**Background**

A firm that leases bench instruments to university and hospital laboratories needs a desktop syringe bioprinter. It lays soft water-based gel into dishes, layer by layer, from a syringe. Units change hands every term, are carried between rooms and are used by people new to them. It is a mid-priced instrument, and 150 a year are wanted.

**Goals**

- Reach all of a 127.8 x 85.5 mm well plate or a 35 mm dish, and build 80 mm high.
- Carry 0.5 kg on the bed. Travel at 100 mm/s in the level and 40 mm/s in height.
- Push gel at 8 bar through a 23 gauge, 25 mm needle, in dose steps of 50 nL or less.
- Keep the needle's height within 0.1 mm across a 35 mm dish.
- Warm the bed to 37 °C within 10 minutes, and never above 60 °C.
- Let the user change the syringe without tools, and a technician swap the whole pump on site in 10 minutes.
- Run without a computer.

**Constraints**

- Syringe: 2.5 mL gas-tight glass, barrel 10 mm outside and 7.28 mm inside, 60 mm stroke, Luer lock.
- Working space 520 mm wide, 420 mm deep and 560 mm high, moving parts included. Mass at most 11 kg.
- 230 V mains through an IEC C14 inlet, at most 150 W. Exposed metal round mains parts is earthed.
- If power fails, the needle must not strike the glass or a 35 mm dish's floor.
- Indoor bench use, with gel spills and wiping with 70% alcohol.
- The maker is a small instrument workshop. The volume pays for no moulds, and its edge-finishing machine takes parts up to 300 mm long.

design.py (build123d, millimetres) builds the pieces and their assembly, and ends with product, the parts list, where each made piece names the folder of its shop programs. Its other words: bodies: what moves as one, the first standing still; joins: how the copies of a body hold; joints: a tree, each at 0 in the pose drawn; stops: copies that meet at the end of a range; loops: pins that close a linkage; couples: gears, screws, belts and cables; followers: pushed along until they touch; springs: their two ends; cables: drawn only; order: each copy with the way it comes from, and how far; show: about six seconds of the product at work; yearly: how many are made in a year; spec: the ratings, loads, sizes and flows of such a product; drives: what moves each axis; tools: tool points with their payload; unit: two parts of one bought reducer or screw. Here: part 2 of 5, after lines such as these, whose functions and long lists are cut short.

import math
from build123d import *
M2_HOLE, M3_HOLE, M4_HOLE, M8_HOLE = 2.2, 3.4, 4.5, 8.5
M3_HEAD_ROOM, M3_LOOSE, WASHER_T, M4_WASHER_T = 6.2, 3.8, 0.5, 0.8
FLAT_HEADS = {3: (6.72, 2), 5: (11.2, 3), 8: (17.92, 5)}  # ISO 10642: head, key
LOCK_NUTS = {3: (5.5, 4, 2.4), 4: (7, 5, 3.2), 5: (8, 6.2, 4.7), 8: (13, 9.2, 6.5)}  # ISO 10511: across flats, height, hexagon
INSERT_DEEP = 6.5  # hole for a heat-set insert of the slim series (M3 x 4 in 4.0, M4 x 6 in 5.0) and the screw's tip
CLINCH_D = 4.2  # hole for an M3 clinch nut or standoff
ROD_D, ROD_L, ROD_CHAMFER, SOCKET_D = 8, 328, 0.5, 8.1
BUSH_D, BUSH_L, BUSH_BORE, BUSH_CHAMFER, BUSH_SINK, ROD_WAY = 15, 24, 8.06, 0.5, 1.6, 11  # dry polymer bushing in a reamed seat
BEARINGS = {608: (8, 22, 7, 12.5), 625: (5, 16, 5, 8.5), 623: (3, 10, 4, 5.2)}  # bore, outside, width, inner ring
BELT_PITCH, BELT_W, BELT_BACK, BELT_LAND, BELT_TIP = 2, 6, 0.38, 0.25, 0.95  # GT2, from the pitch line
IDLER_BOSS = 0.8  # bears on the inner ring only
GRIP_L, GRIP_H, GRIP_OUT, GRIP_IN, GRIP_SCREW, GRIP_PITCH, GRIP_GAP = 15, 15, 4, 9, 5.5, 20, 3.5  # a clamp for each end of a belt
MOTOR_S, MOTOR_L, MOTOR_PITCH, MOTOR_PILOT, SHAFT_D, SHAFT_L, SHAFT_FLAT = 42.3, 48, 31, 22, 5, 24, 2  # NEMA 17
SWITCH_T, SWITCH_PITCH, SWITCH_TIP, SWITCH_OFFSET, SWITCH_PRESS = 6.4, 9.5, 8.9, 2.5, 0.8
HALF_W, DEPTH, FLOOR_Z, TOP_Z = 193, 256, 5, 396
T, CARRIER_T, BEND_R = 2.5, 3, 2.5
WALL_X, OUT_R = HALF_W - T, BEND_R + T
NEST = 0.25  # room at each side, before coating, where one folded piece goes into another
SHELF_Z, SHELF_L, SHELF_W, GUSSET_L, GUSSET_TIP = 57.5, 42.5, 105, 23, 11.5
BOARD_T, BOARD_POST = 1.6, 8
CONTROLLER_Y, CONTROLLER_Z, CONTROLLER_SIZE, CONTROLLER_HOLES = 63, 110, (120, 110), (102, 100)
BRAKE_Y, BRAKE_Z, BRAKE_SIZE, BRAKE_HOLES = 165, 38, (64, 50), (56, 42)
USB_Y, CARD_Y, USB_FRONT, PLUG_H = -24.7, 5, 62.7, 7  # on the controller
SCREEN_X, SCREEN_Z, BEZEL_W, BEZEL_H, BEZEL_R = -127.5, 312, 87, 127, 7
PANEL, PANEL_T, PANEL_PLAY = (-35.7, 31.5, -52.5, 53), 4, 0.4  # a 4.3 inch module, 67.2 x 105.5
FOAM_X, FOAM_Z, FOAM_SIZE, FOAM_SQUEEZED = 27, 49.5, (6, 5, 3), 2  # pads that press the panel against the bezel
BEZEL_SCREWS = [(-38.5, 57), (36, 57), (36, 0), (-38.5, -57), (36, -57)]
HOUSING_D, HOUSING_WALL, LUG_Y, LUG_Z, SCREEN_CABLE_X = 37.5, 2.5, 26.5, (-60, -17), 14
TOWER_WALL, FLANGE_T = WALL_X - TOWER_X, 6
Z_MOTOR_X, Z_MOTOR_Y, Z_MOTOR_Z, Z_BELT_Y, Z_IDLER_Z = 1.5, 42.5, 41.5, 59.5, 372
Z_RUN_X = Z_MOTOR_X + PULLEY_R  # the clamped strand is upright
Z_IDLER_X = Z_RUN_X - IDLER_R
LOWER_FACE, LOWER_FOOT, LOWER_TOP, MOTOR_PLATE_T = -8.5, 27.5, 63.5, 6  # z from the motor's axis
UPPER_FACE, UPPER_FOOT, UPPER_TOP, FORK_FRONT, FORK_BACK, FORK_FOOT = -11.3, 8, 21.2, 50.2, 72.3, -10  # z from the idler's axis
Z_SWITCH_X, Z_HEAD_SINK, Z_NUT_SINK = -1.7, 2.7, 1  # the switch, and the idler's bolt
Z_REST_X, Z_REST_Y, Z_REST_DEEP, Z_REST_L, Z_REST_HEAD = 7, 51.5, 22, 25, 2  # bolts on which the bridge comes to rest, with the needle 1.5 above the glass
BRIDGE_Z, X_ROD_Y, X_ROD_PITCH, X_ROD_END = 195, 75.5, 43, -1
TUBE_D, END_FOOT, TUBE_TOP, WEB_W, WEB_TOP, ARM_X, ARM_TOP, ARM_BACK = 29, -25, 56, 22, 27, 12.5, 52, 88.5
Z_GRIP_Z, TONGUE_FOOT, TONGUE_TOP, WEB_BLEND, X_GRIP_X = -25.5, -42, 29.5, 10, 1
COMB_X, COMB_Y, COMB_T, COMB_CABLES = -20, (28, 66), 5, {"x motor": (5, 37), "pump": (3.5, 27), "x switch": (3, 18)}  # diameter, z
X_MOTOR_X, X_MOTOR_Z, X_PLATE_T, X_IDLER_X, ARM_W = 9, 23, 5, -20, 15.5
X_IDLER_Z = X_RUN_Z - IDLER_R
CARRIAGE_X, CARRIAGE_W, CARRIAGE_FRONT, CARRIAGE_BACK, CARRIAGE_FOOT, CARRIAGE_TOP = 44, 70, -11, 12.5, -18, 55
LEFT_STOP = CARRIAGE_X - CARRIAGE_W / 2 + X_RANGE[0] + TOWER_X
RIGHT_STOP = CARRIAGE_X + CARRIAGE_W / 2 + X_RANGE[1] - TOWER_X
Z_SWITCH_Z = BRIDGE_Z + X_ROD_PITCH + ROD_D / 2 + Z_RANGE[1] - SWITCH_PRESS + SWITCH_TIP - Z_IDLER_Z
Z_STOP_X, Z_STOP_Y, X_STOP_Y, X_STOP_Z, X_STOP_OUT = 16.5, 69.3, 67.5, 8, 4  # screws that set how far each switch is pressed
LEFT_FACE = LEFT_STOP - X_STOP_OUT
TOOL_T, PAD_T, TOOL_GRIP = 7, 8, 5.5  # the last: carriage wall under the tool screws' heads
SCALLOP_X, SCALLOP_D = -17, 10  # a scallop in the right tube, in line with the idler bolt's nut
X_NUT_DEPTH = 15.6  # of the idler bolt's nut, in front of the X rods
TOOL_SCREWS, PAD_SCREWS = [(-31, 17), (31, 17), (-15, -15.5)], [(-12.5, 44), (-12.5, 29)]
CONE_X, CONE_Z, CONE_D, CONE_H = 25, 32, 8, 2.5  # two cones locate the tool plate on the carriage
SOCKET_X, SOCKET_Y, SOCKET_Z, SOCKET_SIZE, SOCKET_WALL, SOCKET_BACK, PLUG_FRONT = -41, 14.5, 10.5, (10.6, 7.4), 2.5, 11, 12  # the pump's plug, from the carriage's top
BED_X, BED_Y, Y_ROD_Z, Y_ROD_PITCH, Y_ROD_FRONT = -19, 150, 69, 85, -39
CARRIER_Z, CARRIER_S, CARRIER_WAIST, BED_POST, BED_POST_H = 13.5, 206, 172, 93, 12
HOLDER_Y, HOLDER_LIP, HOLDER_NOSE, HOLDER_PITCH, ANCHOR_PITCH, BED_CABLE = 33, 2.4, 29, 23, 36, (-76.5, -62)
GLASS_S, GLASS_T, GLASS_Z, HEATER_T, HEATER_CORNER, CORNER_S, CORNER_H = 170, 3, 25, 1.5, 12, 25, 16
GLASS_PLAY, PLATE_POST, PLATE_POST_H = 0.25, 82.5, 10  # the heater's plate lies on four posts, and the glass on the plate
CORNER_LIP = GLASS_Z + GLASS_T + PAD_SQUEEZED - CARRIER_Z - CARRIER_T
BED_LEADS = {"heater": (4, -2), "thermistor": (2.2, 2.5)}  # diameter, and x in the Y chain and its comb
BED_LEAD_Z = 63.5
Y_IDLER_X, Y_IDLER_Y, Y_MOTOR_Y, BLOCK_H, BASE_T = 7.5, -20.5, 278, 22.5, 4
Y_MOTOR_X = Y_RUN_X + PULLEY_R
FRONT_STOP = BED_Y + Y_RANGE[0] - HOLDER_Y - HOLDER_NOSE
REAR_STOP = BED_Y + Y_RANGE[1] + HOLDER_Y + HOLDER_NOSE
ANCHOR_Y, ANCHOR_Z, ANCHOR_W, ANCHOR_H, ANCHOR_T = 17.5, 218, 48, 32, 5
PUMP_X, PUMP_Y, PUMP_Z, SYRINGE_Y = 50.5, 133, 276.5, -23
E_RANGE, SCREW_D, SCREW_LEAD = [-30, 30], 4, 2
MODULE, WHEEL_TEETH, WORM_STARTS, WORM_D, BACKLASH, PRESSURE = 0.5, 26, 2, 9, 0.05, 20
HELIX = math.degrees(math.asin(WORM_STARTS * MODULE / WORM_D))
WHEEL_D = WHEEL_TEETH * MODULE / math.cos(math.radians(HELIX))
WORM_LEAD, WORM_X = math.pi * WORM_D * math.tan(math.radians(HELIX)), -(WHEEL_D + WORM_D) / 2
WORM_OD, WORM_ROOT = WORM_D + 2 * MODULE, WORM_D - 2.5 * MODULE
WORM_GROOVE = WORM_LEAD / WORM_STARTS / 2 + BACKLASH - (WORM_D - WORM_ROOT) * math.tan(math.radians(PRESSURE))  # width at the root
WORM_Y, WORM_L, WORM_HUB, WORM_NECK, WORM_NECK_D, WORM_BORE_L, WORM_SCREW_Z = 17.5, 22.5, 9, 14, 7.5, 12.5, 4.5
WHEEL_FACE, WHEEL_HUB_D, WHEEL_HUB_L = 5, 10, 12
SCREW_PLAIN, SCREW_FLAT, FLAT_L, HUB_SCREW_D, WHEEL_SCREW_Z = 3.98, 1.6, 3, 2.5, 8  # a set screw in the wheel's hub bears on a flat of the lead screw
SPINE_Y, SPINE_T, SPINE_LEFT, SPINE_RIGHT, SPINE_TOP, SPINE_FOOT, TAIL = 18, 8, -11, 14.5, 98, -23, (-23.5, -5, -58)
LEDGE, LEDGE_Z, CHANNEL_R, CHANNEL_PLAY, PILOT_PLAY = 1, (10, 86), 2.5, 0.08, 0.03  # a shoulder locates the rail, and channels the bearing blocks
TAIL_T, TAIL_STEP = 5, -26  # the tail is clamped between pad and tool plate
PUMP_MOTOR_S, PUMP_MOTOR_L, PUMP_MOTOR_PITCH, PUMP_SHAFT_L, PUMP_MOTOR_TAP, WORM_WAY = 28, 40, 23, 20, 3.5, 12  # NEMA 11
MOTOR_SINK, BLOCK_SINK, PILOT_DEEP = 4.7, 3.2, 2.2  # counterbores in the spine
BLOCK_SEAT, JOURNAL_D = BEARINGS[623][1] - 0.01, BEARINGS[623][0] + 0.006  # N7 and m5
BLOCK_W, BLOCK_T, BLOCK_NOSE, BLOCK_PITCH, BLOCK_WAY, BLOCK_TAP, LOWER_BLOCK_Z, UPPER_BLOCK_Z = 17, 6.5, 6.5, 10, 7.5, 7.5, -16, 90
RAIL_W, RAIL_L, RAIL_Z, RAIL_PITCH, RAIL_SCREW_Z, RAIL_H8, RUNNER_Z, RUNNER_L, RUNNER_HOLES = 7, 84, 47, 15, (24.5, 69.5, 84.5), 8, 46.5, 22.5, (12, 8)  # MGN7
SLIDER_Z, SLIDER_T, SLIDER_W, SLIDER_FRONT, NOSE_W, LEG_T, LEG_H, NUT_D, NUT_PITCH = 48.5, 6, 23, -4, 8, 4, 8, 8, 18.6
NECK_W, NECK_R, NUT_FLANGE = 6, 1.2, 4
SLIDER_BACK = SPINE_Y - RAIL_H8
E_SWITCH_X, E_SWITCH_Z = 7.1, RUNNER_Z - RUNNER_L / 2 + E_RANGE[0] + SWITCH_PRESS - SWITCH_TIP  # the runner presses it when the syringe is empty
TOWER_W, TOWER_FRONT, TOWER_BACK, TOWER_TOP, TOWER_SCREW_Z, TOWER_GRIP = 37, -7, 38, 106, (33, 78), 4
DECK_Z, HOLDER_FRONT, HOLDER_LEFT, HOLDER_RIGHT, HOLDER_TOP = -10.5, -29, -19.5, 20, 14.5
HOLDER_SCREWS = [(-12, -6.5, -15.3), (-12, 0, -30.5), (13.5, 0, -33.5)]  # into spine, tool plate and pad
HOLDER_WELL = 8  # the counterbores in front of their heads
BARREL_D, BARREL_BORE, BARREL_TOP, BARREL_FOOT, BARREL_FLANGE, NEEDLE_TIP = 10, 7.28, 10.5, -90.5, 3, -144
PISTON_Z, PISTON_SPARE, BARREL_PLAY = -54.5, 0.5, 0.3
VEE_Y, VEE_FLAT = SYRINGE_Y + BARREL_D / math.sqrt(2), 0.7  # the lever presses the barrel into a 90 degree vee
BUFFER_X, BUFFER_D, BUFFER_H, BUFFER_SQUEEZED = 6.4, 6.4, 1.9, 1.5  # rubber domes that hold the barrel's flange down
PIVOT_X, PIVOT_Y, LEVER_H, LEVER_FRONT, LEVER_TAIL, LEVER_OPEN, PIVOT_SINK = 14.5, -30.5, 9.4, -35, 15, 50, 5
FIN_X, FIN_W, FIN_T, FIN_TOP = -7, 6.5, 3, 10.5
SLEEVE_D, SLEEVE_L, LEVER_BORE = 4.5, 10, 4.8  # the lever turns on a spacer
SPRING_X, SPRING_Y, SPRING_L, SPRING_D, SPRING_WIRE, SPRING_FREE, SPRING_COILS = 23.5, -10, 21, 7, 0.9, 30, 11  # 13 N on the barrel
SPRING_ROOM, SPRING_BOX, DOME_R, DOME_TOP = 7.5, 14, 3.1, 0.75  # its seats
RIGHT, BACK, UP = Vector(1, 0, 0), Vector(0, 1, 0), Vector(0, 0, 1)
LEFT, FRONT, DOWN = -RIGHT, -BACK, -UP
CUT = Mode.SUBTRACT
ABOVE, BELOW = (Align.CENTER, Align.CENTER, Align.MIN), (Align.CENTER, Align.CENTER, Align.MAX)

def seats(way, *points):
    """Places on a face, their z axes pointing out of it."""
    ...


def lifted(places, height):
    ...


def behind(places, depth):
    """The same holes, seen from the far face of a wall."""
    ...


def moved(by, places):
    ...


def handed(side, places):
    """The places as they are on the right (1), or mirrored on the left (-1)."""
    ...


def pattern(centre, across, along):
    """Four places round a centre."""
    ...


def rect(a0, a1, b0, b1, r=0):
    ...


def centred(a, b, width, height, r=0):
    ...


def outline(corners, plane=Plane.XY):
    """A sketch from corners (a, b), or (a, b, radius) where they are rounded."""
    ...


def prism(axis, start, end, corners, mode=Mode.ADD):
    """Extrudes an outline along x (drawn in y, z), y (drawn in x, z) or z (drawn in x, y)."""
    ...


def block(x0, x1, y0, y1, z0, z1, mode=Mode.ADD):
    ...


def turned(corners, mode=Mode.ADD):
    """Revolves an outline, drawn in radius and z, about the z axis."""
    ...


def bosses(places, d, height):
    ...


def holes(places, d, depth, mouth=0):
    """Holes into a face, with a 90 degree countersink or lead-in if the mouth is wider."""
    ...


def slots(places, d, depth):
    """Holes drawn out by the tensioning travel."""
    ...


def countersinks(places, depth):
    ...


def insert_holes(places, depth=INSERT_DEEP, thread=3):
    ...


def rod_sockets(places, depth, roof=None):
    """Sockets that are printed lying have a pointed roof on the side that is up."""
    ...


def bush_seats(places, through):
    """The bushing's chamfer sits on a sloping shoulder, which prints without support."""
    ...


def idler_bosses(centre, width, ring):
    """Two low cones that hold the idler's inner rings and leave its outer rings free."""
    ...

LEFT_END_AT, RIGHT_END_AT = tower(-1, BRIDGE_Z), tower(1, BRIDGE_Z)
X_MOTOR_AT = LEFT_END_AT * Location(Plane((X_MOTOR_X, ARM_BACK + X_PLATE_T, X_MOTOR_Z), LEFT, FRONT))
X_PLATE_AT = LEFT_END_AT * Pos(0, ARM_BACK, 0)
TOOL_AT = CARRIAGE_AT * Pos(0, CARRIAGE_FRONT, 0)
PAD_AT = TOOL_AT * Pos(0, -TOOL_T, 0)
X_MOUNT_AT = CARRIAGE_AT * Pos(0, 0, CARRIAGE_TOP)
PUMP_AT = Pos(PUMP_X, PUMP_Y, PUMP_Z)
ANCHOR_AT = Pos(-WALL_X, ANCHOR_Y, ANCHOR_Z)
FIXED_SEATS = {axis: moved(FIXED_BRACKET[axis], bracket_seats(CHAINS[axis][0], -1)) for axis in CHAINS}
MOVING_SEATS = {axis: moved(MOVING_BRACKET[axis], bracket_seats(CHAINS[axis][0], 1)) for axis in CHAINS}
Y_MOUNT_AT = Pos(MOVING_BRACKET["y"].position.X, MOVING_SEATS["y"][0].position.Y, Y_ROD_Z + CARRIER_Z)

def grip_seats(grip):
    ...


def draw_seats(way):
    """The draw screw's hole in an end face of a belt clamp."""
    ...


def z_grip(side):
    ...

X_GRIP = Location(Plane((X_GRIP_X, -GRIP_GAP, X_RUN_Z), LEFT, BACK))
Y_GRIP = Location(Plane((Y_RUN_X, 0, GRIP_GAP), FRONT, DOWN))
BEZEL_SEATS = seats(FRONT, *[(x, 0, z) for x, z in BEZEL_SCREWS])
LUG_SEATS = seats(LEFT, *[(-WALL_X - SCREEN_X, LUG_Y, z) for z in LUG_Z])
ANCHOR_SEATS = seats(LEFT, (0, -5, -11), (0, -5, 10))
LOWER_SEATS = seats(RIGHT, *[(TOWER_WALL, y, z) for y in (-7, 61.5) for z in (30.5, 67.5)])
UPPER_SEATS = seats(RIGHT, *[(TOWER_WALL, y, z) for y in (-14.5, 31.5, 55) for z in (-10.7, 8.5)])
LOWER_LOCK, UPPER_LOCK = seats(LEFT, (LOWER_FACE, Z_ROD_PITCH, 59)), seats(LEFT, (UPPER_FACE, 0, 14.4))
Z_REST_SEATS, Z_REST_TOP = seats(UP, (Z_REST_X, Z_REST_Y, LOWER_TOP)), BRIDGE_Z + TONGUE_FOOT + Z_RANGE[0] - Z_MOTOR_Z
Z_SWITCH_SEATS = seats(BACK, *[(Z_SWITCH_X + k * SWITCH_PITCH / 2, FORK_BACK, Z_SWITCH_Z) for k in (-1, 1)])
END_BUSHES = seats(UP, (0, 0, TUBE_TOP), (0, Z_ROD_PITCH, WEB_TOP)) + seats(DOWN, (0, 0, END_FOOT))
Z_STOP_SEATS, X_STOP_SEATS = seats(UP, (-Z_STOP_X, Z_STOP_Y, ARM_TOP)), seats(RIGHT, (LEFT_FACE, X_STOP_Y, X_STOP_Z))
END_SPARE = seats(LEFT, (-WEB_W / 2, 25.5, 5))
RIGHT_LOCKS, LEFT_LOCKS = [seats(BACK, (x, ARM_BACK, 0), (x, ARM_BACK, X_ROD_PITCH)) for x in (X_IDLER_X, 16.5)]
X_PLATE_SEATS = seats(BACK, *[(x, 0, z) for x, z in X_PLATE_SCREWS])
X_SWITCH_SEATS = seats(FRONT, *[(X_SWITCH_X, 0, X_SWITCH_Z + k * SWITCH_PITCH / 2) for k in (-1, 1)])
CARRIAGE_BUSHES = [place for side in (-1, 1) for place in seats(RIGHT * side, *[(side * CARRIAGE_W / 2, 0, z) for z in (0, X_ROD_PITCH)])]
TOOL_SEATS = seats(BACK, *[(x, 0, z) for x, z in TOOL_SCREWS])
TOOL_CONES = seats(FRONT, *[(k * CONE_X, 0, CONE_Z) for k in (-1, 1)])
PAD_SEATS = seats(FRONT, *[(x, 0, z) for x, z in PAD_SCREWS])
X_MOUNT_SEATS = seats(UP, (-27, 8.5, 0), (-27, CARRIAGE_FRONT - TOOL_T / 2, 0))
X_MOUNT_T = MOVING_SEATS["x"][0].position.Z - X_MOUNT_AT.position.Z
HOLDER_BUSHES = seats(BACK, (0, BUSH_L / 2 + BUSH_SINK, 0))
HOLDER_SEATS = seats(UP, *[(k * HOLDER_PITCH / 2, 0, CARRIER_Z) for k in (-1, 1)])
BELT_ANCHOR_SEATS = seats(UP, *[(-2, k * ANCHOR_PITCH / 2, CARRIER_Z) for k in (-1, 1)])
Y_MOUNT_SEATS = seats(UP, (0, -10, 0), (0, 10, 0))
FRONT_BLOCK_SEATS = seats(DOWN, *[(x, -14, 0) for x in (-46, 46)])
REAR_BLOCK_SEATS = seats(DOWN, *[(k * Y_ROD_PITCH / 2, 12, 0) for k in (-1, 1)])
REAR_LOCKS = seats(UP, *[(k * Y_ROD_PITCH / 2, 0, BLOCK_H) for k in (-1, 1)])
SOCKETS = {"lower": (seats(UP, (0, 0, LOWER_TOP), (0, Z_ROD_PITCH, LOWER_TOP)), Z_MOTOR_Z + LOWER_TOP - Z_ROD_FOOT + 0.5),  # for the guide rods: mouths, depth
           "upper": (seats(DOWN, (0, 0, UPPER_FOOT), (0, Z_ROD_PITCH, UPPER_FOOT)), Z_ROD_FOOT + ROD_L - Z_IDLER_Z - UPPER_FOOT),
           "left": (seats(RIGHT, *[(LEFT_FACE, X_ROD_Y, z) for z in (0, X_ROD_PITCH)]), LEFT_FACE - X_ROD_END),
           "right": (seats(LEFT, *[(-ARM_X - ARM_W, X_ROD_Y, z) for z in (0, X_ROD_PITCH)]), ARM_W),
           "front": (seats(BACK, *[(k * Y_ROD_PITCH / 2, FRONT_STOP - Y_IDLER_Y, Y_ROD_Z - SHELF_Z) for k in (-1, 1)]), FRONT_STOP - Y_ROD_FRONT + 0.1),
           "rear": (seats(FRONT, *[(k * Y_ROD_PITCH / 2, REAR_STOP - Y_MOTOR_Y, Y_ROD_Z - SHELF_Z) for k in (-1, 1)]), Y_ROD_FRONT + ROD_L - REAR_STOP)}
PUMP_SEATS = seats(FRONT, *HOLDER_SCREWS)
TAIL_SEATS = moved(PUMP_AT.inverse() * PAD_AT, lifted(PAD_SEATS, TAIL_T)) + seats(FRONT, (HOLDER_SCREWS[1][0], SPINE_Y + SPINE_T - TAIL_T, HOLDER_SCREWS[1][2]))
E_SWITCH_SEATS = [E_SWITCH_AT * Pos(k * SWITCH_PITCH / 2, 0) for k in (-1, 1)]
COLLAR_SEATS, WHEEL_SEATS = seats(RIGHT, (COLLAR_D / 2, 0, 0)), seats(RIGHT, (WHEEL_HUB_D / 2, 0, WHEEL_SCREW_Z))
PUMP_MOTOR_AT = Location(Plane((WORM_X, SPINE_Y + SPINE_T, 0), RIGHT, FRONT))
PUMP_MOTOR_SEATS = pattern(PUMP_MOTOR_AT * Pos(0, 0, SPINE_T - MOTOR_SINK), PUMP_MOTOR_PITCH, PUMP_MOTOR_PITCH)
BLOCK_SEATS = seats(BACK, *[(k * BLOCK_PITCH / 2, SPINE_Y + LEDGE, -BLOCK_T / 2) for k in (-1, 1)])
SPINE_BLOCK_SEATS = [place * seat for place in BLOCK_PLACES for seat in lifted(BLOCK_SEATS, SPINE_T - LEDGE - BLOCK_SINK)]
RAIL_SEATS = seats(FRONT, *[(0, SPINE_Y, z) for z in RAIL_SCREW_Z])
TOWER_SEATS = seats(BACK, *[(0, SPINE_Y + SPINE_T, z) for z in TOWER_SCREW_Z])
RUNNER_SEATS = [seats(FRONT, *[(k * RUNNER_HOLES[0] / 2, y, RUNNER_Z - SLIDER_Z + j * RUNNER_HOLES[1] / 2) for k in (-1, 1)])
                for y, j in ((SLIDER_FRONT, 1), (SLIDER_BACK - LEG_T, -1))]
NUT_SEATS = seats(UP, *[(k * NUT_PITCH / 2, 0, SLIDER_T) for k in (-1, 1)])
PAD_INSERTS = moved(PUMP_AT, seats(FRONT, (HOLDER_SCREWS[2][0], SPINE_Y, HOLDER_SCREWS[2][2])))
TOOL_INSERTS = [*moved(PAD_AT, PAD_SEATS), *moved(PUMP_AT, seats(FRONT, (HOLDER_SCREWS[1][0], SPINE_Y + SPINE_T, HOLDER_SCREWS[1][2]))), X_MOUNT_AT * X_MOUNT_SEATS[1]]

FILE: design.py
def make_screen_housing():
    wall, lug = HOUSING_WALL, -WALL_X - SCREEN_X
    with BuildPart() as housing:
        prism("y", 0, HOUSING_D, centred(0, 0, BEZEL_W, BEZEL_H, BEZEL_R))
        prism("y", 0, HOUSING_D - wall, centred(0, 0, BEZEL_W - 2 * wall, BEZEL_H - 2 * wall, BEZEL_R - wall), CUT)
        for x, z in BEZEL_SCREWS:
            prism("y", 0, HOUSING_D, centred(x + math.copysign(0.5, x), z, 8.5, 9.5, 3.5))
        block(PANEL[1] - 2, BEZEL_W / 2 - wall, 0, HOUSING_D, -4, 4)  # the middle boss is thicker behind the panel
        for x in (-FOAM_X, FOAM_X):  # these ribs carry the foam pads
            for way in (-1, 1):
                block(x - FOAM_SIZE[0] / 2, x + FOAM_SIZE[0] / 2, PANEL_T + FOAM_SQUEEZED, HOUSING_D, way * (FOAM_Z - FOAM_SIZE[1] / 2), way * (BEZEL_H / 2 - wall))
                block(x - 1.5, x + 1.5, 0, HOUSING_D, way * PANEL[3], way * (BEZEL_H / 2 - wall))
        for z in (-30, 30):  # and these take a finger's push
            block(wall - BEZEL_W / 2, PANEL[0] + 3, 0, HOUSING_D, z - 1.5, z + 1.5)
            block(PANEL[1] - 3, BEZEL_W / 2 - wall, 0, HOUSING_D, z - 1.5, z + 1.5)
        prism("y", 0, PANEL_T + PANEL_PLAY, rect(*[edge + math.copysign(PANEL_PLAY, edge) for edge in PANEL]), CUT)
        prism("y", LUG_Y - 6, HOUSING_D, [(lug, LUG_Z[0] - 5), (lug + 10, LUG_Z[0] - 5), (wall - BEZEL_W / 2, LUG_Z[0] + 5),
                                          (wall - BEZEL_W / 2, LUG_Z[1] + 6), (lug, LUG_Z[1] + 6)])
        insert_holes(BEZEL_SEATS + LUG_SEATS, 7.5, 4)
        prism("z", -BEZEL_H / 2, wall - BEZEL_H / 2, [(SCREEN_CABLE_X + x, y) for x, y in ((-8, 26), (8, 26), (8, 17), (0, 9), (-8, 17))], CUT)  # the cable's way out
    return housing.part


def make_chain_anchor():
    with BuildPart() as anchor:
        prism("y", -ANCHOR_T, 0, [(0, -ANCHOR_H / 2), (ANCHOR_W, -ANCHOR_H / 2, 4), (ANCHOR_W, ANCHOR_H / 2, 4), (0, ANCHOR_H / 2)])
        block(0, 8, -2 * ANCHOR_T, 0, -ANCHOR_H / 2, ANCHOR_H / 2)
        insert_holes(ANCHOR_SEATS)
        insert_holes(moved(ANCHOR_AT.inverse(), FIXED_SEATS["z"]), ANCHOR_T)
    return anchor.part


def belt_clamp():
    """What both clamps of a belt share: seven teeth of its end lock in the slot."""
    with BuildPart() as clamp:
        prism("z", 0, GRIP_H, rect(-GRIP_L / 2, GRIP_L / 2, -GRIP_IN, GRIP_OUT, 1.5))
        block(-GRIP_L / 2, GRIP_L / 2, -BELT_LAND - 0.1, BELT_BACK + 0.1, 0, 2 * GRIP_GAP, CUT)
        with Locations((0, -BELT_TIP / 2, GRIP_GAP)), GridLocations(BELT_PITCH, 0, GRIP_L // BELT_PITCH, 1):
            Box(1.1, BELT_TIP + 0.2, 2 * GRIP_GAP, mode=CUT)
    return clamp.part


def make_belt_grip():
    with BuildPart() as grip:
        add(belt_clamp())
        holes([Pos(0, -GRIP_SCREW, GRIP_H)], M3_HOLE, GRIP_H)
        insert_holes(draw_seats(1), GRIP_L)
    return grip.part


def make_belt_tensioner():
    with BuildPart() as tensioner:
        add(belt_clamp())
        slots([Pos(0, -GRIP_SCREW, GRIP_H)], M3_HOLE, GRIP_H)
        holes(draw_seats(1), M3_HOLE, GRIP_L)
    return tensioner.part


# ================================================================ Z towers
def make_right_lower_mount():
    back, plate = Z_MOTOR_Y + MOTOR_PLATE_T, 25.5
    with BuildPart() as mount:
        prism("z", LOWER_FOOT, LOWER_TOP, [(TOWER_WALL, -7), (LOWER_FACE, -7, 2), (LOWER_FACE, back), (TOWER_WALL, back)])
        block(LOWER_FACE, 10, 8.5, 31.5, LOWER_FOOT, LOWER_TOP - 6, CUT)
        prism("x", TOWER_WALL - FLANGE_T, TOWER_WALL, rect(-12, 68.5, 24.5, 73.5, 4))
        prism("y", Z_MOTOR_Y, back, [(TOWER_WALL, -plate), (Z_MOTOR_X - plate, -plate, 4), (Z_MOTOR_X - plate, LOWER_FOOT, 4), (TOWER_WALL, LOWER_FOOT)])
        motor = Location(Plane((Z_MOTOR_X, back, 0), UP, BACK))
        block(Z_REST_X - 4, TOWER_WALL, back, Z_REST_Y + 4, LOWER_FOOT, LOWER_TOP)  # lug for the screw that the bridge rests on
        block(TOWER_WALL - FLANGE_T, TOWER_WALL, Z_MOTOR_Y, 68.5, FLOOR_Z + T + NEST - Z_MOTOR_Z, 5 - plate)  # the gantry stands on this foot until it is screwed to the sides
        holes([motor], MOTOR_PILOT + 0.4, MOTOR_PLATE_T)
        holes(pattern(motor, MOTOR_PITCH, MOTOR_PITCH), M3_HOLE, MOTOR_PLATE_T)
        insert_holes(Z_REST_SEATS, Z_REST_DEEP)
        rod_sockets(*SOCKETS["lower"], LEFT)
        insert_holes(LOWER_SEATS, FLANGE_T)
        insert_holes(LOWER_LOCK)
        holes(seats(FRONT, *[(2 + k * SWITCH_PITCH / 2, -7, 45.5) for k in (-1, 1)]), 2, 2.5)
    return mount.part


def make_right_upper_mount():
    front, foot, nose, width = -23.5, -16, -22, 2 * BEARINGS[625][2]
    idler = Location(Plane((Z_IDLER_X, Z_BELT_Y, 0), z_dir=BACK))
    with BuildPart() as mount:
        prism("z", UPPER_FOOT, UPPER_TOP, [(TOWER_WALL, front), (UPPER_FACE, front, 3), (UPPER_FACE, 30, 10), (nose, FORK_FRONT), (nose, FORK_BACK), (TOWER_WALL, FORK_BACK)])
        block(TOWER_WALL - FLANGE_T, TOWER_WALL, front, FORK_BACK, foot, UPPER_FOOT)
        for y in (front, 15.5):  # gussets
            prism("y", y, y + 6, [(TOWER_WALL, foot), (16, foot, 3), (8, 2, 14), (UPPER_FACE + 3, UPPER_FOOT), (TOWER_WALL, UPPER_FOOT)])
        prism("y", FORK_FRONT, FORK_BACK, [(nose, UPPER_FOOT), (-17, 2, 8), (-15, FORK_FOOT), (TOWER_WALL, FORK_FOOT), (TOWER_WALL, UPPER_FOOT)])
        gap = width / 2 + IDLER_BOSS
        block(-Z_STOP_X - 3, 0, Z_BELT_Y + gap, FORK_BACK, FORK_FOOT, 5)  # meets the stop screw
        block(-10, TOWER_WALL, Z_BELT_Y + gap, FORK_BACK, Z_SWITCH_Z - 3.5, FORK_FOOT)  # carries the switch
        prism("y", Z_BELT_Y - gap, Z_BELT_Y + gap, rect(nose - 10, Z_IDLER_X + 12, -30, 11.5, 8), CUT)
        idler_bosses(idler, width, 8)
        head, nut = lifted([idler], FORK_BACK - Z_BELT_Y - Z_HEAD_SINK), LOCK_NUTS[5][0] / 2 + 0.2
        holes(behind(head, 0), FLAT_HEADS[5][0] + 0.4, Z_HEAD_SINK)
        holes(head, 5.2, FORK_BACK - FORK_FRONT, FLAT_HEADS[5][0])
        block(nose, Z_IDLER_X + 5, FORK_FRONT, FORK_FRONT + Z_NUT_SINK, -nut, nut, CUT)  # keeps the lock nut from turning
        rod_sockets(*SOCKETS["upper"])
        insert_holes(UPPER_SEATS, FLANGE_T)
        insert_holes(UPPER_LOCK, -UPPER_FACE)
        holes(Z_SWITCH_SEATS, 1.7, 7)
    return mount.part


def make_left_lower_mount():
    with BuildPart() as mount:
        mirror(make_right_lower_mount(), about=Plane.YZ)
    return mount.part


def make_left_upper_mount():
    with BuildPart() as mount:
        mirror(make_right_upper_mount(), about=Plane.YZ)
    return mount.part


# ================================================================ Bridge and carriage
def z_slider():
    """What both bridge ends share, drawn as the right one: tube, web and the tongue for the belt."""
    back = Z_BELT_Y - GRIP_GAP
    with BuildPart() as slider:
        turned([(0, END_FOOT), (TUBE_D / 2, END_FOOT), (TUBE_D / 2, TUBE_TOP - 0.6), (TUBE_D / 2 - 0.6, TUBE_TOP), (0, TUBE_TOP)])
        prism("z", END_FOOT, WEB_TOP, [(-WEB_W / 2, 0), (WEB_W / 2, 0), (WEB_W / 2, back), (-ARM_X, back), (-ARM_X, FORK_FRONT), (-WEB_W / 2, FORK_FRONT - 2)])
        fillet([edge for edge in slider.edges().filter_by(Axis.Z) if 0 < edge.center().Y < TUBE_D / 2], WEB_BLEND)
        block(Z_RUN_X - GRIP_IN, WEB_W / 2, back - INSERT_DEEP, back, TONGUE_FOOT, TONGUE_TOP)
        bush_seats(END_BUSHES, TUBE_TOP - END_FOOT)
        insert_holes(grip_seats(z_grip(1)) + END_SPARE)
    return slider.part


ARM_FRONT = [(ARM_BACK, ARM_TOP), (65, ARM_TOP, 3), (59, WEB_TOP + 2, 8), (FORK_FRONT, WEB_TOP), (FORK_FRONT, END_FOOT), (70, END_FOOT)]


def make_right_bridge_end():
    face, width = -ARM_X - ARM_W, 2 * BEARINGS[625][2]
    idler, gap = Location(Plane((X_IDLER_X, X_ROD_Y, X_IDLER_Z), UP, BACK)), width / 2 + IDLER_BOSS
    with BuildPart() as end:
        add(z_slider())
        prism("x", face, -ARM_X, ARM_FRONT + [(ARM_BACK, -7, 4)])
        prism("y", X_ROD_Y + CARRIAGE_FRONT, X_ROD_Y - gap, [(face, 2), (RIGHT_STOP, 11, 6), (RIGHT_STOP, 27, 6), (face, 36)])  # the carriage's stop
        block(face, -ARM_X, X_ROD_Y - gap, X_ROD_Y + gap, X_IDLER_Z - 11, X_IDLER_Z + 11, CUT)
        idler_bosses(idler, width, 8)
        holes(lifted([idler], ARM_BACK - X_ROD_Y), 5.2, ARM_BACK - FORK_FRONT, FLAT_HEADS[5][0])
        with BuildSketch(Plane(idler).offset(-X_NUT_DEPTH)):
            RegularPolygon(4.1, 6, major_radius=False)
        extrude(amount=-ARM_W, mode=CUT)
        holes(seats(FRONT, (SCALLOP_X, -TUBE_D / 2, X_IDLER_Z)), SCALLOP_D, TUBE_D + WEB_BLEND)
        rod_sockets(*SOCKETS["right"])
        insert_holes(Z_STOP_SEATS)
        insert_holes(RIGHT_LOCKS, ARM_BACK - X_ROD_Y)
    return end.part


def make_left_bridge_end():
    face, foot, here = LEFT_FACE, -7, LEFT_END_AT.inverse()
    pad = moved(here, MOVING_SEATS["z"])
    with BuildPart() as end:
        mirror(z_slider(), about=Plane.YZ)
        prism("x", ARM_X, face, ARM_FRONT + [(79, foot), (ARM_BACK, foot)])
        block(-WEB_W / 2, ARM_X, 65, ARM_BACK, foot, ARM_TOP)
        prism("y", X_ROD_Y + CARRIAGE_FRONT, 68.5, [(face, 12), (LEFT_STOP - 1.5, 15.5), (LEFT_STOP - 1.5, 32), (face, 35.5)])  # a fixed stop behind the stop screw
        prism("y", 68.5, ARM_BACK, rect(0, 2 * face, X_MOTOR_Z - 8.5, X_MOTOR_Z + 8.5, 6), CUT)  # the pulley's room
        block(-WEB_W / 2, ARM_X, 65, FORK_BACK + SWITCH_T + 0.6, X_ROD_PITCH + 2, ARM_TOP, CUT)  # bares the rod for the Z switch
        for y in COMB_Y:  # combs that the cables snap into
            prism("y", y, y + COMB_T, [(-WEB_W / 2, -2), (COMB_X - 4, 12), (COMB_X - 4, 42), (-WEB_W / 2, 42)])
            for d, z in COMB_CABLES.values():
                holes(seats(FRONT, (COMB_X, y, z)), d, COMB_T)
                block(COMB_X - 4, COMB_X, y, y + COMB_T, z - 0.4 * d, z + 0.4 * d, CUT)
        rod_sockets(*SOCKETS["left"])
        insert_holes(handed(-1, Z_STOP_SEATS) + X_STOP_SEATS)
        insert_holes(LEFT_LOCKS, ARM_BACK - X_ROD_Y)
        insert_holes(moved(here * X_PLATE_AT, X_PLATE_SEATS))
        block(-TUBE_D / 2, TUBE_D / 2, pad[0].position.Y, -8.5, END_FOOT, 3)  # pad for the Z chain
        insert_holes(pad)
    return end.part


def make_x_motor_plate():
    here = X_PLATE_AT.inverse()
    motor, chain = here * X_MOTOR_AT * Pos(0, 0, X_PLATE_T), moved(here, FIXED_SEATS["x"])
    level, reach = chain[0].position.Z, 46
    with BuildPart() as plate:
        prism("y", 0, X_PLATE_T, [(-13, -9, 3), (8, -9, 3), (8, -29, 3), (31, -29, 3), (31, 53, 3), (-13, 53, 3)])
        block(12, 22, 0, 8, -28, -9)
        prism("z", level - 6, level, [(22, 0), (31, 0), (reach, 10), (reach, 36, 3), (30, 36, 3), (22, 8)])  # shelf for the X chain
        holes([motor], MOTOR_PILOT + 0.4, X_PLATE_T)
        countersinks(pattern(motor, MOTOR_PITCH, MOTOR_PITCH), X_PLATE_T)
        holes(lifted(X_PLATE_SEATS, X_PLATE_T), M3_HOLE, X_PLATE_T)
        holes(X_SWITCH_SEATS, 1.7, 8)
        insert_holes(chain, 6)
    return plate.part


def tool_bulge(front, back):
    """Carriage and tool plate swell round the lowest screw."""
    x, z = TOOL_SCREWS[2]
    prism("y", front, back, [(x - 8, z - 1), (x, z - 4.5, 5), (x + 8, z - 1)])


def tool_cones(places, mode):
    with Locations(*places):
        Cone(CONE_D / 2, CONE_D / 2 - CONE_H, CONE_H, align=ABOVE, mode=mode)


def make_carriage():
    half = CARRIAGE_W / 2
    with BuildPart() as carriage:
        prism("x", -half, half, [(CARRIAGE_FRONT, CARRIAGE_FOOT), (CARRIAGE_BACK, CARRIAGE_FOOT), (CARRIAGE_BACK, 9.5, 8), (-GRIP_GAP, 9.5),
                                 (-GRIP_GAP, 33), (CARRIAGE_BACK, 33, 6), (CARRIAGE_BACK, CARRIAGE_TOP), (CARRIAGE_FRONT, CARRIAGE_TOP)])
        tool_bulge(CARRIAGE_FRONT, CARRIAGE_FRONT + TOOL_GRIP)
        tool_cones(moved(Pos(0, CARRIAGE_FRONT, 0), TOOL_CONES), Mode.ADD)
        bush_seats(CARRIAGE_BUSHES, half)
        insert_holes(grip_seats(X_GRIP), 5.5)
        insert_holes(moved(Pos(0, 0, CARRIAGE_TOP), X_MOUNT_SEATS[:1]))
        heads = lifted(moved(Pos(0, CARRIAGE_FRONT, 0), TOOL_SEATS), TOOL_GRIP)
        holes(heads, M3_HOLE, TOOL_GRIP)
        holes(behind(heads[:2], 0), M3_HEAD_ROOM, 4)
        x, z = TOOL_SCREWS[2]
        prism("y", CARRIAGE_FRONT + TOOL_GRIP, CARRIAGE_BACK, [(x - 3.2, z - 5), (x - 3.2, z + 3.2, 3), (x + 1.4, z + 3.2), (x + 9.6, z - 5)], CUT)
    return carriage.part


def make_tool_plate():
    half = CARRIAGE_W / 2
    with BuildPart() as plate:
        prism("y", -TOOL_T, 0, rect(-half, half, CARRIAGE_FOOT, CARRIAGE_TOP, 1))
        prism("z", CARRIAGE_FOOT + 1, CARRIAGE_FOOT + 12, [(-half, -TOOL_T), (-half, -TOOL_T - 5), (-half + 3, -TOOL_T - 5), (-half + 9, -TOOL_T)])
        tool_bulge(-TOOL_T, 0)
        tool_cones(TOOL_CONES, CUT)
        holes(behind(TOOL_CONES, 0), CONE_D - 2 * CONE_H, CONE_H + 0.6)
        insert_holes(TOOL_SEATS + moved(TOOL_AT.inverse(), TOOL_INSERTS[:3]), TOOL_T)
        insert_holes(moved(TOOL_AT.inverse(), TOOL_INSERTS[3:]))
    return plate.part


def make_pump_pad():
    half, (left, right, foot) = CARRIAGE_W / 2, TAIL
    pump = (PAD_AT.inverse() * PUMP_AT).position
    with BuildPart() as pad:
        prism("y", -PAD_T, 0, [(-half, CARRIAGE_TOP), (-half, 24), (-14, 3.5), (22, 3.5), (22, 21), (half, 34), (half, CARRIAGE_TOP)])
        block(pump.X + left - 0.3, pump.X + right + 0.3, -TAIL_T, 0, pump.Z + foot - 0.3, CARRIAGE_TOP, CUT)  # lies over the spine's tail
        holes(moved(PAD_AT.inverse() * PUMP_AT, lifted(TAIL_SEATS[2:], PAD_T - TAIL_T)), M3_HOLE, PAD_T)
        countersinks(lifted(PAD_SEATS, PAD_T), PAD_T)
        insert_holes(moved(PAD_AT.inverse(), PAD_INSERTS), PAD_T)
        holes(seats(FRONT, (1.5, -PAD_T, 20.5)), 3, PAD_T)
    return pad.part


def make_x_chain_mount():
    chain, left = moved(X_MOUNT_AT.inverse(), MOVING_SEATS["x"]), -CARRIAGE_W / 2
    with BuildPart() as mount:
        prism("z", 0, X_MOUNT_T, [(left, CARRIAGE_FRONT - TOOL_T, 2), (left + 13, CARRIAGE_FRONT - TOOL_T, 2), (left + 13, 49, 2), (left, 49, 2)])
        block(SOCKET_X - SOCKET_WALL, left, SOCKET_Y - 9, SOCKET_Y + 9, 0, X_MOUNT_T)
        prism("x", SOCKET_X - SOCKET_WALL, SOCKET_X, [(SOCKET_Y - 9, 0), (SOCKET_Y + 9, 0), (SOCKET_Y + 9, SOCKET_Z + 7, 2), (SOCKET_Y - 9, SOCKET_Z + 7, 2)])  # the pump's socket snaps into this wall
        prism("x", SOCKET_X - SOCKET_WALL, SOCKET_X, centred(SOCKET_Y, SOCKET_Z, *[size + 0.4 for size in SOCKET_SIZE]), CUT)
        rear, front = lifted(X_MOUNT_SEATS, X_MOUNT_T)
        countersinks([rear], X_MOUNT_T)
        holes([front], M3_HOLE, X_MOUNT_T)
        insert_holes(chain, X_MOUNT_T)
    return mount.part

# ================================================================ Y axis and bed
def make_front_block():
    half, front, back, level = SHELF_W / 2, -SHELF_L - Y_IDLER_Y, FRONT_STOP - Y_IDLER_Y, Y_ROD_Z - SHELF_Z
    idler, width = Pos(Y_IDLER_X, 0, level), BEARINGS[608][2]
    with BuildPart() as end:
        prism("y", front, back, [(-half, 0), (half, 0), (half, BLOCK_H, 6), (-half, BLOCK_H, 6)])
        chamfer([edge for edge in end.faces().sort_by(Axis.Y)[0].edges() if edge.center().Z > 0], 1.5)
        prism("z", 0, BLOCK_H, [(Y_IDLER_X - 22, back), (Y_IDLER_X + 19, back), (Y_IDLER_X + 19, 12.5, 6), (Y_IDLER_X - 22, 12.5, 6)])
        prism("z", level - width / 2 - IDLER_BOSS, level + width / 2 + IDLER_BOSS, rect(Y_IDLER_X - 14, Y_IDLER_X + 14, -14, 40, 13.5), CUT)
        idler_bosses(idler, width, 12)
        holes([Pos(Y_IDLER_X, 0, BLOCK_H)], 8.2, BLOCK_H, FLAT_HEADS[8][0])
        rod_sockets(*SOCKETS["front"])
        insert_holes(FRONT_BLOCK_SEATS)
    return end.part


def make_rear_block():
    half, front, back, level = SHELF_W / 2, REAR_STOP - Y_MOTOR_Y, DEPTH + SHELF_L - Y_MOTOR_Y, Y_ROD_Z - SHELF_Z
    motor = Pos(Y_MOTOR_X, 0, BASE_T)
    with BuildPart() as end:
        block(-half, half, front, back, 0, BASE_T)
        for k in (-1, 1):
            x = k * Y_ROD_PITCH / 2
            prism("y", front, back, [(x - 10, 0), (x + 10, 0), (x + 10, BLOCK_H, 5), (x - 10, BLOCK_H, 5)])
        rod_sockets(*SOCKETS["rear"], UP)
        holes([motor], MOTOR_PILOT, BASE_T)
        holes(pattern(motor, MOTOR_PITCH, MOTOR_PITCH), M3_HOLE, BASE_T)
        insert_holes(REAR_BLOCK_SEATS)
        insert_holes(REAR_LOCKS, BLOCK_H - level)
    return end.part


def make_bush_holder():
    half, r = HOLDER_PITCH / 2 + 4, 10.5
    with BuildPart() as holder:
        prism("y", -BUSH_L / 2 - HOLDER_LIP, BUSH_L / 2 + BUSH_SINK, [(-half, CARRIER_Z), (-half, 5), (-r, 0), (-r, -r, 9), (r, -r, 9), (r, 0), (half, 5), (half, CARRIER_Z)])
        block(-half, half, -HOLDER_NOSE, 0, 5, CARRIER_Z)  # stops the bed at the end block
        bush_seats(HOLDER_BUSHES, BUSH_SINK + BUSH_L + HOLDER_LIP)
        insert_holes(HOLDER_SEATS)
    return holder.part


def make_belt_anchor():
    with BuildPart() as anchor:
        prism("z", GRIP_GAP, CARRIER_Z, centred(-2, 0, 14, ANCHOR_PITCH + 10, 3))
        insert_holes(BELT_ANCHOR_SEATS + grip_seats(Y_GRIP))
    return anchor.part


def make_y_chain_mount():
    chain, front, level = moved(Y_MOUNT_AT.inverse(), MOVING_SEATS["y"]), -14.5, BED_LEAD_Z - Y_MOUNT_AT.position.Z
    with BuildPart() as mount:
        prism("z", chain[0].position.Z, 0, centred(0, 0, 19, -2 * front, 3))
        block(-6.5, 6.5, front, front + COMB_T, level - 4, 0)  # a comb grips the leads, so that the chain doesn't pull on the heater
        for d, x in BED_LEADS.values():
            holes(seats(FRONT, (x, front, level)), d, COMB_T)
            block(x - 0.4 * d, x + 0.4 * d, front, front + COMB_T, level - 4, level, CUT)
        insert_holes(Y_MOUNT_SEATS + chain)
    return mount.part


def make_bed_corner():
    """The rear right one, about its post. The bed works at 37 C and is limited to 60, which ABS bears."""
    out, inner, edge = 10.5, 10.5 - CORNER_S, GLASS_S / 2 - BED_POST + GLASS_PLAY
    with BuildPart() as corner:
        prism("z", 0, CORNER_H, [(out, out, 4), (inner, out, 3), (inner, -5, 3), (inner + 1.8, inner + 1.8, 5), (-5, inner, 3), (out, inner, 3)])
        chamfer(corner.edges().group_by(Axis.Z)[-1], 0.8)
        block(inner, edge, inner, edge, 0, CORNER_LIP, CUT)
        holes(seats(DOWN, (0, 0, 0)), CLINCH_D + 0.2, BED_POST_H - CARRIER_T, CLINCH_D + 1)
        countersinks([Pos(0, 0, CORNER_H)], CORNER_H)
    return corner.part


def make_guide_rod():
    with BuildPart() as rod:
        Cylinder(ROD_D / 2, ROD_L, align=ABOVE)
        chamfer(rod.edges().filter_by(GeomType.CIRCLE), ROD_CHAMFER)
    return rod.part


# ================================================================ Pump
SPINE_OUTLINE = [(SPINE_RIGHT, SPINE_TOP), (SPINE_LEFT, SPINE_TOP), (SPINE_LEFT, 21, 3), (-20, 21), (-26.5, 14.5), (-26.5, -14.5), (TAIL[0], -21, 4),
                 (TAIL[0], TAIL[2]), (TAIL[1], TAIL[2]), (TAIL[1], SPINE_FOOT, 3), (SPINE_RIGHT, SPINE_FOOT)]
CHANNELS = [rect(-(BLOCK_W + CHANNEL_PLAY) / 2, (BLOCK_W + CHANNEL_PLAY) / 2, low, high, CHANNEL_R)
            for low, high in ((TAIL_STEP - 10, LOWER_BLOCK_Z + CHANNEL_R), (UPPER_BLOCK_Z - CHANNEL_R, SPINE_TOP + 10))]


def make_spine():
    back = SPINE_Y + SPINE_T
    with BuildPart() as spine:
        prism("y", SPINE_Y, back, SPINE_OUTLINE)
        block(*TAIL[:2], SPINE_Y, back - TAIL_T, TAIL[2], TAIL_STEP, CUT)
        block(RAIL_W / 2, SPINE_RIGHT, SPINE_Y - LEDGE, SPINE_Y, *LEDGE_Z)
        for channel in CHANNELS:
            prism("y", SPINE_Y, SPINE_Y + LEDGE, channel, CUT)
        holes(behind([PUMP_MOTOR_AT], 0), MOTOR_PILOT + PILOT_PLAY, PILOT_DEEP)  # NEMA 11 pilot
        holes(behind([PUMP_MOTOR_AT], 0), WORM_WAY, SPINE_T)
        for places, d, head, sink in ((PUMP_MOTOR_SEATS, 2.8, 5, MOTOR_SINK), (SPINE_BLOCK_SEATS, M3_HOLE, 6, BLOCK_SINK)):
            holes(lifted(places, sink), head, sink)
            holes(places, d, SPINE_T)
        holes(RAIL_SEATS + E_SWITCH_SEATS, 2, SPINE_T)
        holes(TOWER_SEATS, 3, SPINE_T)
        holes(seats(FRONT, (HOLDER_SCREWS[0][0], SPINE_Y, HOLDER_SCREWS[0][2])), 3, SPINE_T)
        holes(TAIL_SEATS, M3_HOLE, TAIL_T)
    return spine.part


BLOCK_OUTLINE = [(BLOCK_W / 2, SPINE_Y + LEDGE), (-BLOCK_W / 2, SPINE_Y + LEDGE), (-BLOCK_W / 2, -BLOCK_NOSE, 2), (BLOCK_W / 2, -BLOCK_NOSE, 2)]


def make_bearing_block():
    with BuildPart() as housing:
        prism("z", -BLOCK_T, 0, BLOCK_OUTLINE)
        holes([Location()], BLOCK_SEAT, BEARINGS[623][2], BLOCK_SEAT + 0.6)
        holes([Location()], BLOCK_WAY, BLOCK_T)
        holes(BLOCK_SEATS, 3, BLOCK_TAP)
        holes(BLOCK_SEATS, 2.5, BLOCK_TAP + 2)
    return housing.part


SLIDER_OUTLINE = [(SLIDER_W / 2, SLIDER_BACK), (-SLIDER_W / 2, SLIDER_BACK), (-SLIDER_W / 2, SLIDER_FRONT, 1), (-NECK_W / 2, SLIDER_FRONT, NECK_R),
                  (-NOSE_W / 2, SYRINGE_Y - NOSE_W / 2, 3.5), (NOSE_W / 2, SYRINGE_Y - NOSE_W / 2, 3.5), (NECK_W / 2, SLIDER_FRONT, NECK_R), (SLIDER_W / 2, SLIDER_FRONT, 1)]


def make_slider():
    with BuildPart() as slider:
        prism("z", 0, SLIDER_T, SLIDER_OUTLINE)
        block(-SLIDER_W / 2, SLIDER_W / 2, SLIDER_BACK - LEG_T, SLIDER_BACK, -LEG_H, 0)
        holes([Pos(0, 0, SLIDER_T)], NUT_D + 0.1, SLIDER_T)
        holes([Pos(0, SYRINGE_Y, SLIDER_T)], M3_HOLE, SLIDER_T)
        holes(NUT_SEATS, M2_HOLE, SLIDER_T)
        holes(RUNNER_SEATS[0] + RUNNER_SEATS[1], M2_HOLE, SLIDER_BACK - SLIDER_FRONT)
    return slider.part


def make_worm():
    """From the hub's end; a groove faces the wheel, toward +x."""
    outer, low = WORM_OD / 2 + 0.1, WORM_GROOVE / 2
    high = low + (outer - WORM_ROOT / 2) * math.tan(math.radians(PRESSURE))
    with BuildPart() as groove:
        sweep(outline([(WORM_ROOT / 2, -low), (outer, -high), (outer, high), (WORM_ROOT / 2, low)], Plane.XZ),
              Edge.make_helix(WORM_LEAD, WORM_LEAD, WORM_D / 2), is_frenet=True)
    with BuildPart() as worm:
        turned([(0, 0), (WORM_OD / 2, 0), (WORM_OD / 2, WORM_HUB), (WORM_NECK_D / 2, WORM_HUB), (WORM_NECK_D / 2, WORM_NECK),
                (WORM_OD / 2, WORM_NECK), (WORM_OD / 2, WORM_L), (0, WORM_L)])
        for start in range(WORM_STARTS):
            for turn in range(-2, 2):
                with Locations(Pos(0, 0, WORM_Y + turn * WORM_LEAD) * Rot(0, 0, 360 * start / WORM_STARTS)):
                    add(groove.part, mode=CUT)
        holes(seats(DOWN, (0, 0, 0)), SHAFT_D, WORM_BORE_L, SHAFT_D + 0.6)
        holes(seats(BACK, (0, WORM_OD / 2, WORM_SCREW_Z)), HUB_SCREW_D, WORM_OD / 2)
    return worm.part


def wheel_section(plane):
    """The involute teeth of the worm wheel, one on the x axis."""
    angle = math.atan(math.tan(math.radians(PRESSURE)) / math.cos(math.radians(HELIX)))
    base, tip, root = WHEEL_D / 2 * math.cos(angle), WHEEL_D / 2 + MODULE, WHEEL_D / 2 - 1.25 * MODULE

    def point(r, tooth, side):
        roll = math.acos(min(base / r, 1))
        half = math.pi / 2 / WHEEL_TEETH - BACKLASH / WHEEL_D + math.tan(angle) - angle - math.tan(roll) + roll
        return Vector(r, 0).rotate(Axis.Z, 360 * tooth / WHEEL_TEETH + side * math.degrees(half))

    with BuildSketch(plane) as section:
        with BuildLine():
            for k in range(WHEEL_TEETH):
                for side in (-1, 1):
                    Line(point(root, k, side), point(base, k, side))
                    ThreePointArc(*[point(r, k, side) for r in (base, WHEEL_D / 2, tip)])
                Line(point(tip, k, -1), point(tip, k, 1))
                Line(point(root, k, 1), point(root, k + 1, -1))
        make_face()
    return section.sketch


def make_worm_wheel():
    twist = math.degrees(WHEEL_FACE * math.tan(math.radians(HELIX)) / WHEEL_D)
    with BuildPart() as wheel:
        loft([wheel_section(Plane(Pos(0, 0, k * WHEEL_FACE / 2) * Rot(0, 0, k * twist))) for k in (-1, 1)], ruled=True)
        bosses([Pos(0, 0, WHEEL_FACE / 2)], WHEEL_HUB_D, WHEEL_HUB_L)
        holes([Pos(0, 0, WHEEL_FACE / 2 + WHEEL_HUB_L)], SCREW_D, WHEEL_FACE + WHEEL_HUB_L, SCREW_D + 0.6)
        holes(WHEEL_SEATS, HUB_SCREW_D, WHEEL_HUB_D / 2)
    return wheel.part


def make_pump_tower():
    half, cheek, room, ceiling = TOWER_W / 2, -12, SLIDER_W / 2 + 0.5, SPINE_TOP + 0.2
    with BuildPart() as shell:
        prism("x", -half, half, [(cheek, DECK_Z), (TOWER_BACK, DECK_Z), (TOWER_BACK, TOWER_TOP), (TOWER_FRONT, TOWER_TOP), (TOWER_FRONT, 41.5), (cheek, 33)])
        chamfer(shell.edges().group_by(Axis.Z)[-1], 3)
        for k in (-1, 1):  # the front edges are bevelled between cheeks and cap
            loft([outline([(k * half, TOWER_FRONT + size), (k * (half - size), TOWER_FRONT), (k * (half - size), 2 * cheek), (k * half, 2 * cheek)], Plane.XY.offset(z))
                  for z, size in ((33, 0.2), (41.5, 3), (88, 3), (92, 0.2))], ruled=True, mode=CUT)
        block(-room, room, SLIDER_FRONT - 1.4, SPINE_Y, DECK_Z, ceiling, CUT)
        block(SPINE_LEFT - 0.3, SPINE_RIGHT + 0.3, SPINE_Y - LEDGE - 0.3, SPINE_Y + SPINE_T, DECK_Z, ceiling, CUT)
        block(0, E_SWITCH_X + 10.2, SPINE_Y - SWITCH_T - 2.4, SPINE_Y + 0.3, DECK_Z, E_SWITCH_Z + 7.7, CUT)  # room for the switch
        prism("y", cheek, 0, [(-7.5, DECK_Z), (7.5, DECK_Z), (7.5, 33), (10.5, 41.5), (10.5, 88), (room, 92), (room, ceiling),
                              (-room, ceiling), (-room, 92), (-10.5, 88), (-10.5, 41.5), (-7.5, 33)], CUT)
        block(-BLOCK_W / 2 - 0.3, BLOCK_W / 2 + 0.3, -BLOCK_NOSE - 0.3, 0, DECK_Z, 42, CUT)  # room for the slider's screws, and for the upper bearing block to pass
        block(WORM_X - 6, 7.5, -7.5, SPINE_Y, DECK_Z, 7, CUT)  # room for worm and wheel
        block(-half, WORM_X + PUMP_MOTOR_S / 2 + 0.5, SPINE_Y - 0.2, TOWER_BACK, DECK_Z, 24.5, CUT)  # and for the motor and its flange
        heads = lifted(TOWER_SEATS, TOWER_GRIP)
        holes(heads, M3_HOLE, TOWER_GRIP)
        holes(behind(heads, 0), M3_HEAD_ROOM, TOWER_BACK)
    return shell.part


def make_syringe_holder():
    wall, window, slot, roof = -12.3, SLEEVE_L / 2, BARREL_D / 2 + BARREL_PLAY, BARREL_TOP + BUFFER_SQUEEZED
    stop, box, room = PIVOT_Y + LEVER_TAIL * math.sin(math.radians(LEVER_OPEN)), SPRING_BOX / 2, SPRING_ROOM / 2
    vee = [(slot + 1, LEVER_FRONT), (slot, HOLDER_FRONT + 2), (slot, VEE_Y - slot), (VEE_FLAT, VEE_Y - VEE_FLAT)]
    with BuildPart() as holder:
        prism("x", HOLDER_LEFT, HOLDER_RIGHT, [(SPINE_Y, -40), (-7, -40), (-7, -24), (HOLDER_FRONT, DECK_Z), (HOLDER_FRONT, HOLDER_TOP),
                                               (wall, HOLDER_TOP), (wall, DECK_Z), (SPINE_Y, DECK_Z)])
        prism("x", HOLDER_LEFT, -BLOCK_W / 2 - 0.2, [(-7, -24), (-7, -21), (HOLDER_FRONT, -6.5), (HOLDER_FRONT, -24)], CUT)
        prism("y", -7, SPINE_Y, [(HOLDER_LEFT, -33), (-16.5, -36), (4, -36), (8, -40), (18, -40), (HOLDER_RIGHT, -38), (HOLDER_RIGHT, -41), (HOLDER_LEFT, -41)], CUT)
        prism("x", HOLDER_LEFT - 3, HOLDER_LEFT, [(wall, 11), (wall - 5, 11), (wall - 5, DECK_Z), (2, DECK_Z - 3), (2, DECK_Z)])  # side rib
        prism("z", DECK_Z, HOLDER_TOP, [(PIVOT_X - 5, HOLDER_FRONT), (PIVOT_X - 5, LEVER_FRONT, 2), (HOLDER_RIGHT, LEVER_FRONT, 2), (HOLDER_RIGHT, HOLDER_FRONT)])  # the lever's ears
        block(-13, HOLDER_RIGHT, LEVER_FRONT, -25, -window, window, CUT)
        block(-13, 13, HOLDER_FRONT, wall, -window, window, CUT)
        block(HOLDER_RIGHT - 3, HOLDER_RIGHT, -25, stop, -window, window, CUT)  # the tail swings in here
        prism("y", stop, SPRING_Y + 3, [(HOLDER_RIGHT - 2, -box), (HOLDER_RIGHT + 1, -box), (SPRING_X + 5, -window + 1), (SPRING_X + 5, window - 1),
                                        (HOLDER_RIGHT + 1, box), (HOLDER_RIGHT - 2, box)])  # the spring's box, which also stops the lever
        block(-TOWER_W / 2 - 0.3, TOWER_W / 2 + 0.3, wall, SPRING_Y + 3, -box, box, CUT)
        holes(seats(FRONT, (SPRING_X, stop, 0)), SPRING_ROOM, SPRING_Y - stop)
        prism("y", stop, SPRING_Y - 2, rect(SPRING_X - 6, SPRING_X + room, -room, room, room - 0.1), CUT)  # the spring leans this way as the lever opens
        prism("z", -40, roof, vee + [(-x, y) for x, y in vee[::-1]], CUT)
        prism("z", roof, HOLDER_TOP, [(-3.4, LEVER_FRONT), (3.4, LEVER_FRONT), (3.4, SYRINGE_Y + 4, 3), (-3.4, SYRINGE_Y + 4, 3)], CUT)  # the plunger's way
        block(-8.4, 8.4, HOLDER_FRONT, SYRINGE_Y + 6.4, BARREL_TOP - BARREL_FLANGE, roof, CUT)  # takes the barrel's flange
        block(-BUFFER_X - BUFFER_D / 2 - 0.3, BUFFER_X + BUFFER_D / 2 + 0.3, LEVER_FRONT, SYRINGE_Y + 6.4, BARREL_TOP, roof, CUT)  # and the domes over it
        block(-BLOCK_W / 2 - 0.2, BLOCK_W / 2 + 0.2, -BLOCK_NOSE - 0.2, SPINE_Y, LOWER_BLOCK_Z - BLOCK_T - 0.2, DECK_Z, CUT)
        block(0, HOLDER_RIGHT, SPINE_Y - SWITCH_T - 0.4, SPINE_Y, LOWER_BLOCK_Z, DECK_Z, CUT)  # for the switch's tags and leads
        holes(PUMP_SEATS, M3_HOLE, 2 * SPINE_Y)
        holes(behind(PUMP_SEATS, 0), M3_HEAD_ROOM, 30)
        holes(behind(lifted(PUMP_SEATS, 2), 0), HOLDER_WELL, 30)
        holes([Pos(PIVOT_X, PIVOT_Y, HOLDER_TOP)], M3_HEAD_ROOM, PIVOT_SINK)
        holes([Pos(PIVOT_X, PIVOT_Y, HOLDER_TOP)], 3.2, HOLDER_TOP)
        insert_holes(seats(DOWN, (PIVOT_X, PIVOT_Y, DECK_Z)), -DECK_Z)
    return holder.part


def make_lever():
    """About its pivot."""
    front, barrel, touch, arm, fin = LEVER_FRONT - PIVOT_Y, -PIVOT_X, SYRINGE_Y - BARREL_D / 2 - PIVOT_Y, SPRING_X - PIVOT_X, FIN_X - PIVOT_X
    root = arm - DOME_R - 1.5
    with BuildPart() as lever:
        prism("z", -LEVER_H / 2, LEVER_H / 2, [(LEVER_TAIL - 0.6, front), (LEVER_TAIL, front + 0.6), (LEVER_TAIL, 0), (barrel + 5, 0), (barrel + 3, touch), (barrel - 3, touch), (barrel - 5, 0.5),
                                               (barrel - 8.5, 0.5), (barrel - 8.5, front + 2.5), (barrel - 6, front)])
        Cylinder(-front - 0.3, LEVER_H)
        prism("y", front, front + FIN_T, [(fin - FIN_W / 2, LEVER_H / 2), (fin + FIN_W / 2, LEVER_H / 2), (fin + 1, FIN_TOP), (fin - 1, FIN_TOP)])
        holes([Pos(0, 0, LEVER_H / 2)], LEVER_BORE, LEVER_H)
        prism("z", -SPRING_ROOM / 2, SPRING_ROOM / 2, [(root, 0), (root, front + 3), (arm, front + 3), (arm + DOME_R + 0.5, front + 1.5), (LEVER_TAIL, front + 1.5), (LEVER_TAIL, 0)],
              CUT)  # the spring's end rocks on a dome in this channel
        revolve(outline([(arm, front), (arm + DOME_R, front), (arm + DOME_R, DOME_TOP, DOME_R - 0.2), (arm, DOME_TOP)]), Axis((arm, 0, 0), BACK))
    return lever.part


def make_lever_spring():
    with BuildPart() as spring:
        turned(rect(SPRING_D / 2 - SPRING_WIRE, SPRING_D / 2, 0, SPRING_L))
    return spring.part


# ================================================================ Circuit boards, drawn bare
def board(size, pitch):
    with BuildPart() as laminate:
        prism("z", 0, BOARD_T, centred(0, 0, *size, 2))
        holes(pattern(Pos(0, 0, BOARD_T), *pitch), 3.2, BOARD_T)
    return laminate.part


def make_controller():
    with BuildPart() as controller:
        add(board(CONTROLLER_SIZE, CONTROLLER_HOLES))
        holes([Pos(USB_FRONT - 10.3, USB_Y + k * 6, BOARD_T) for k in (-1, 1)], 2.3, BOARD_T)  # for the lugs of the USB type B socket
    return controller.part


def make_brake_board():
    return board(BRAKE_SIZE, BRAKE_HOLES)
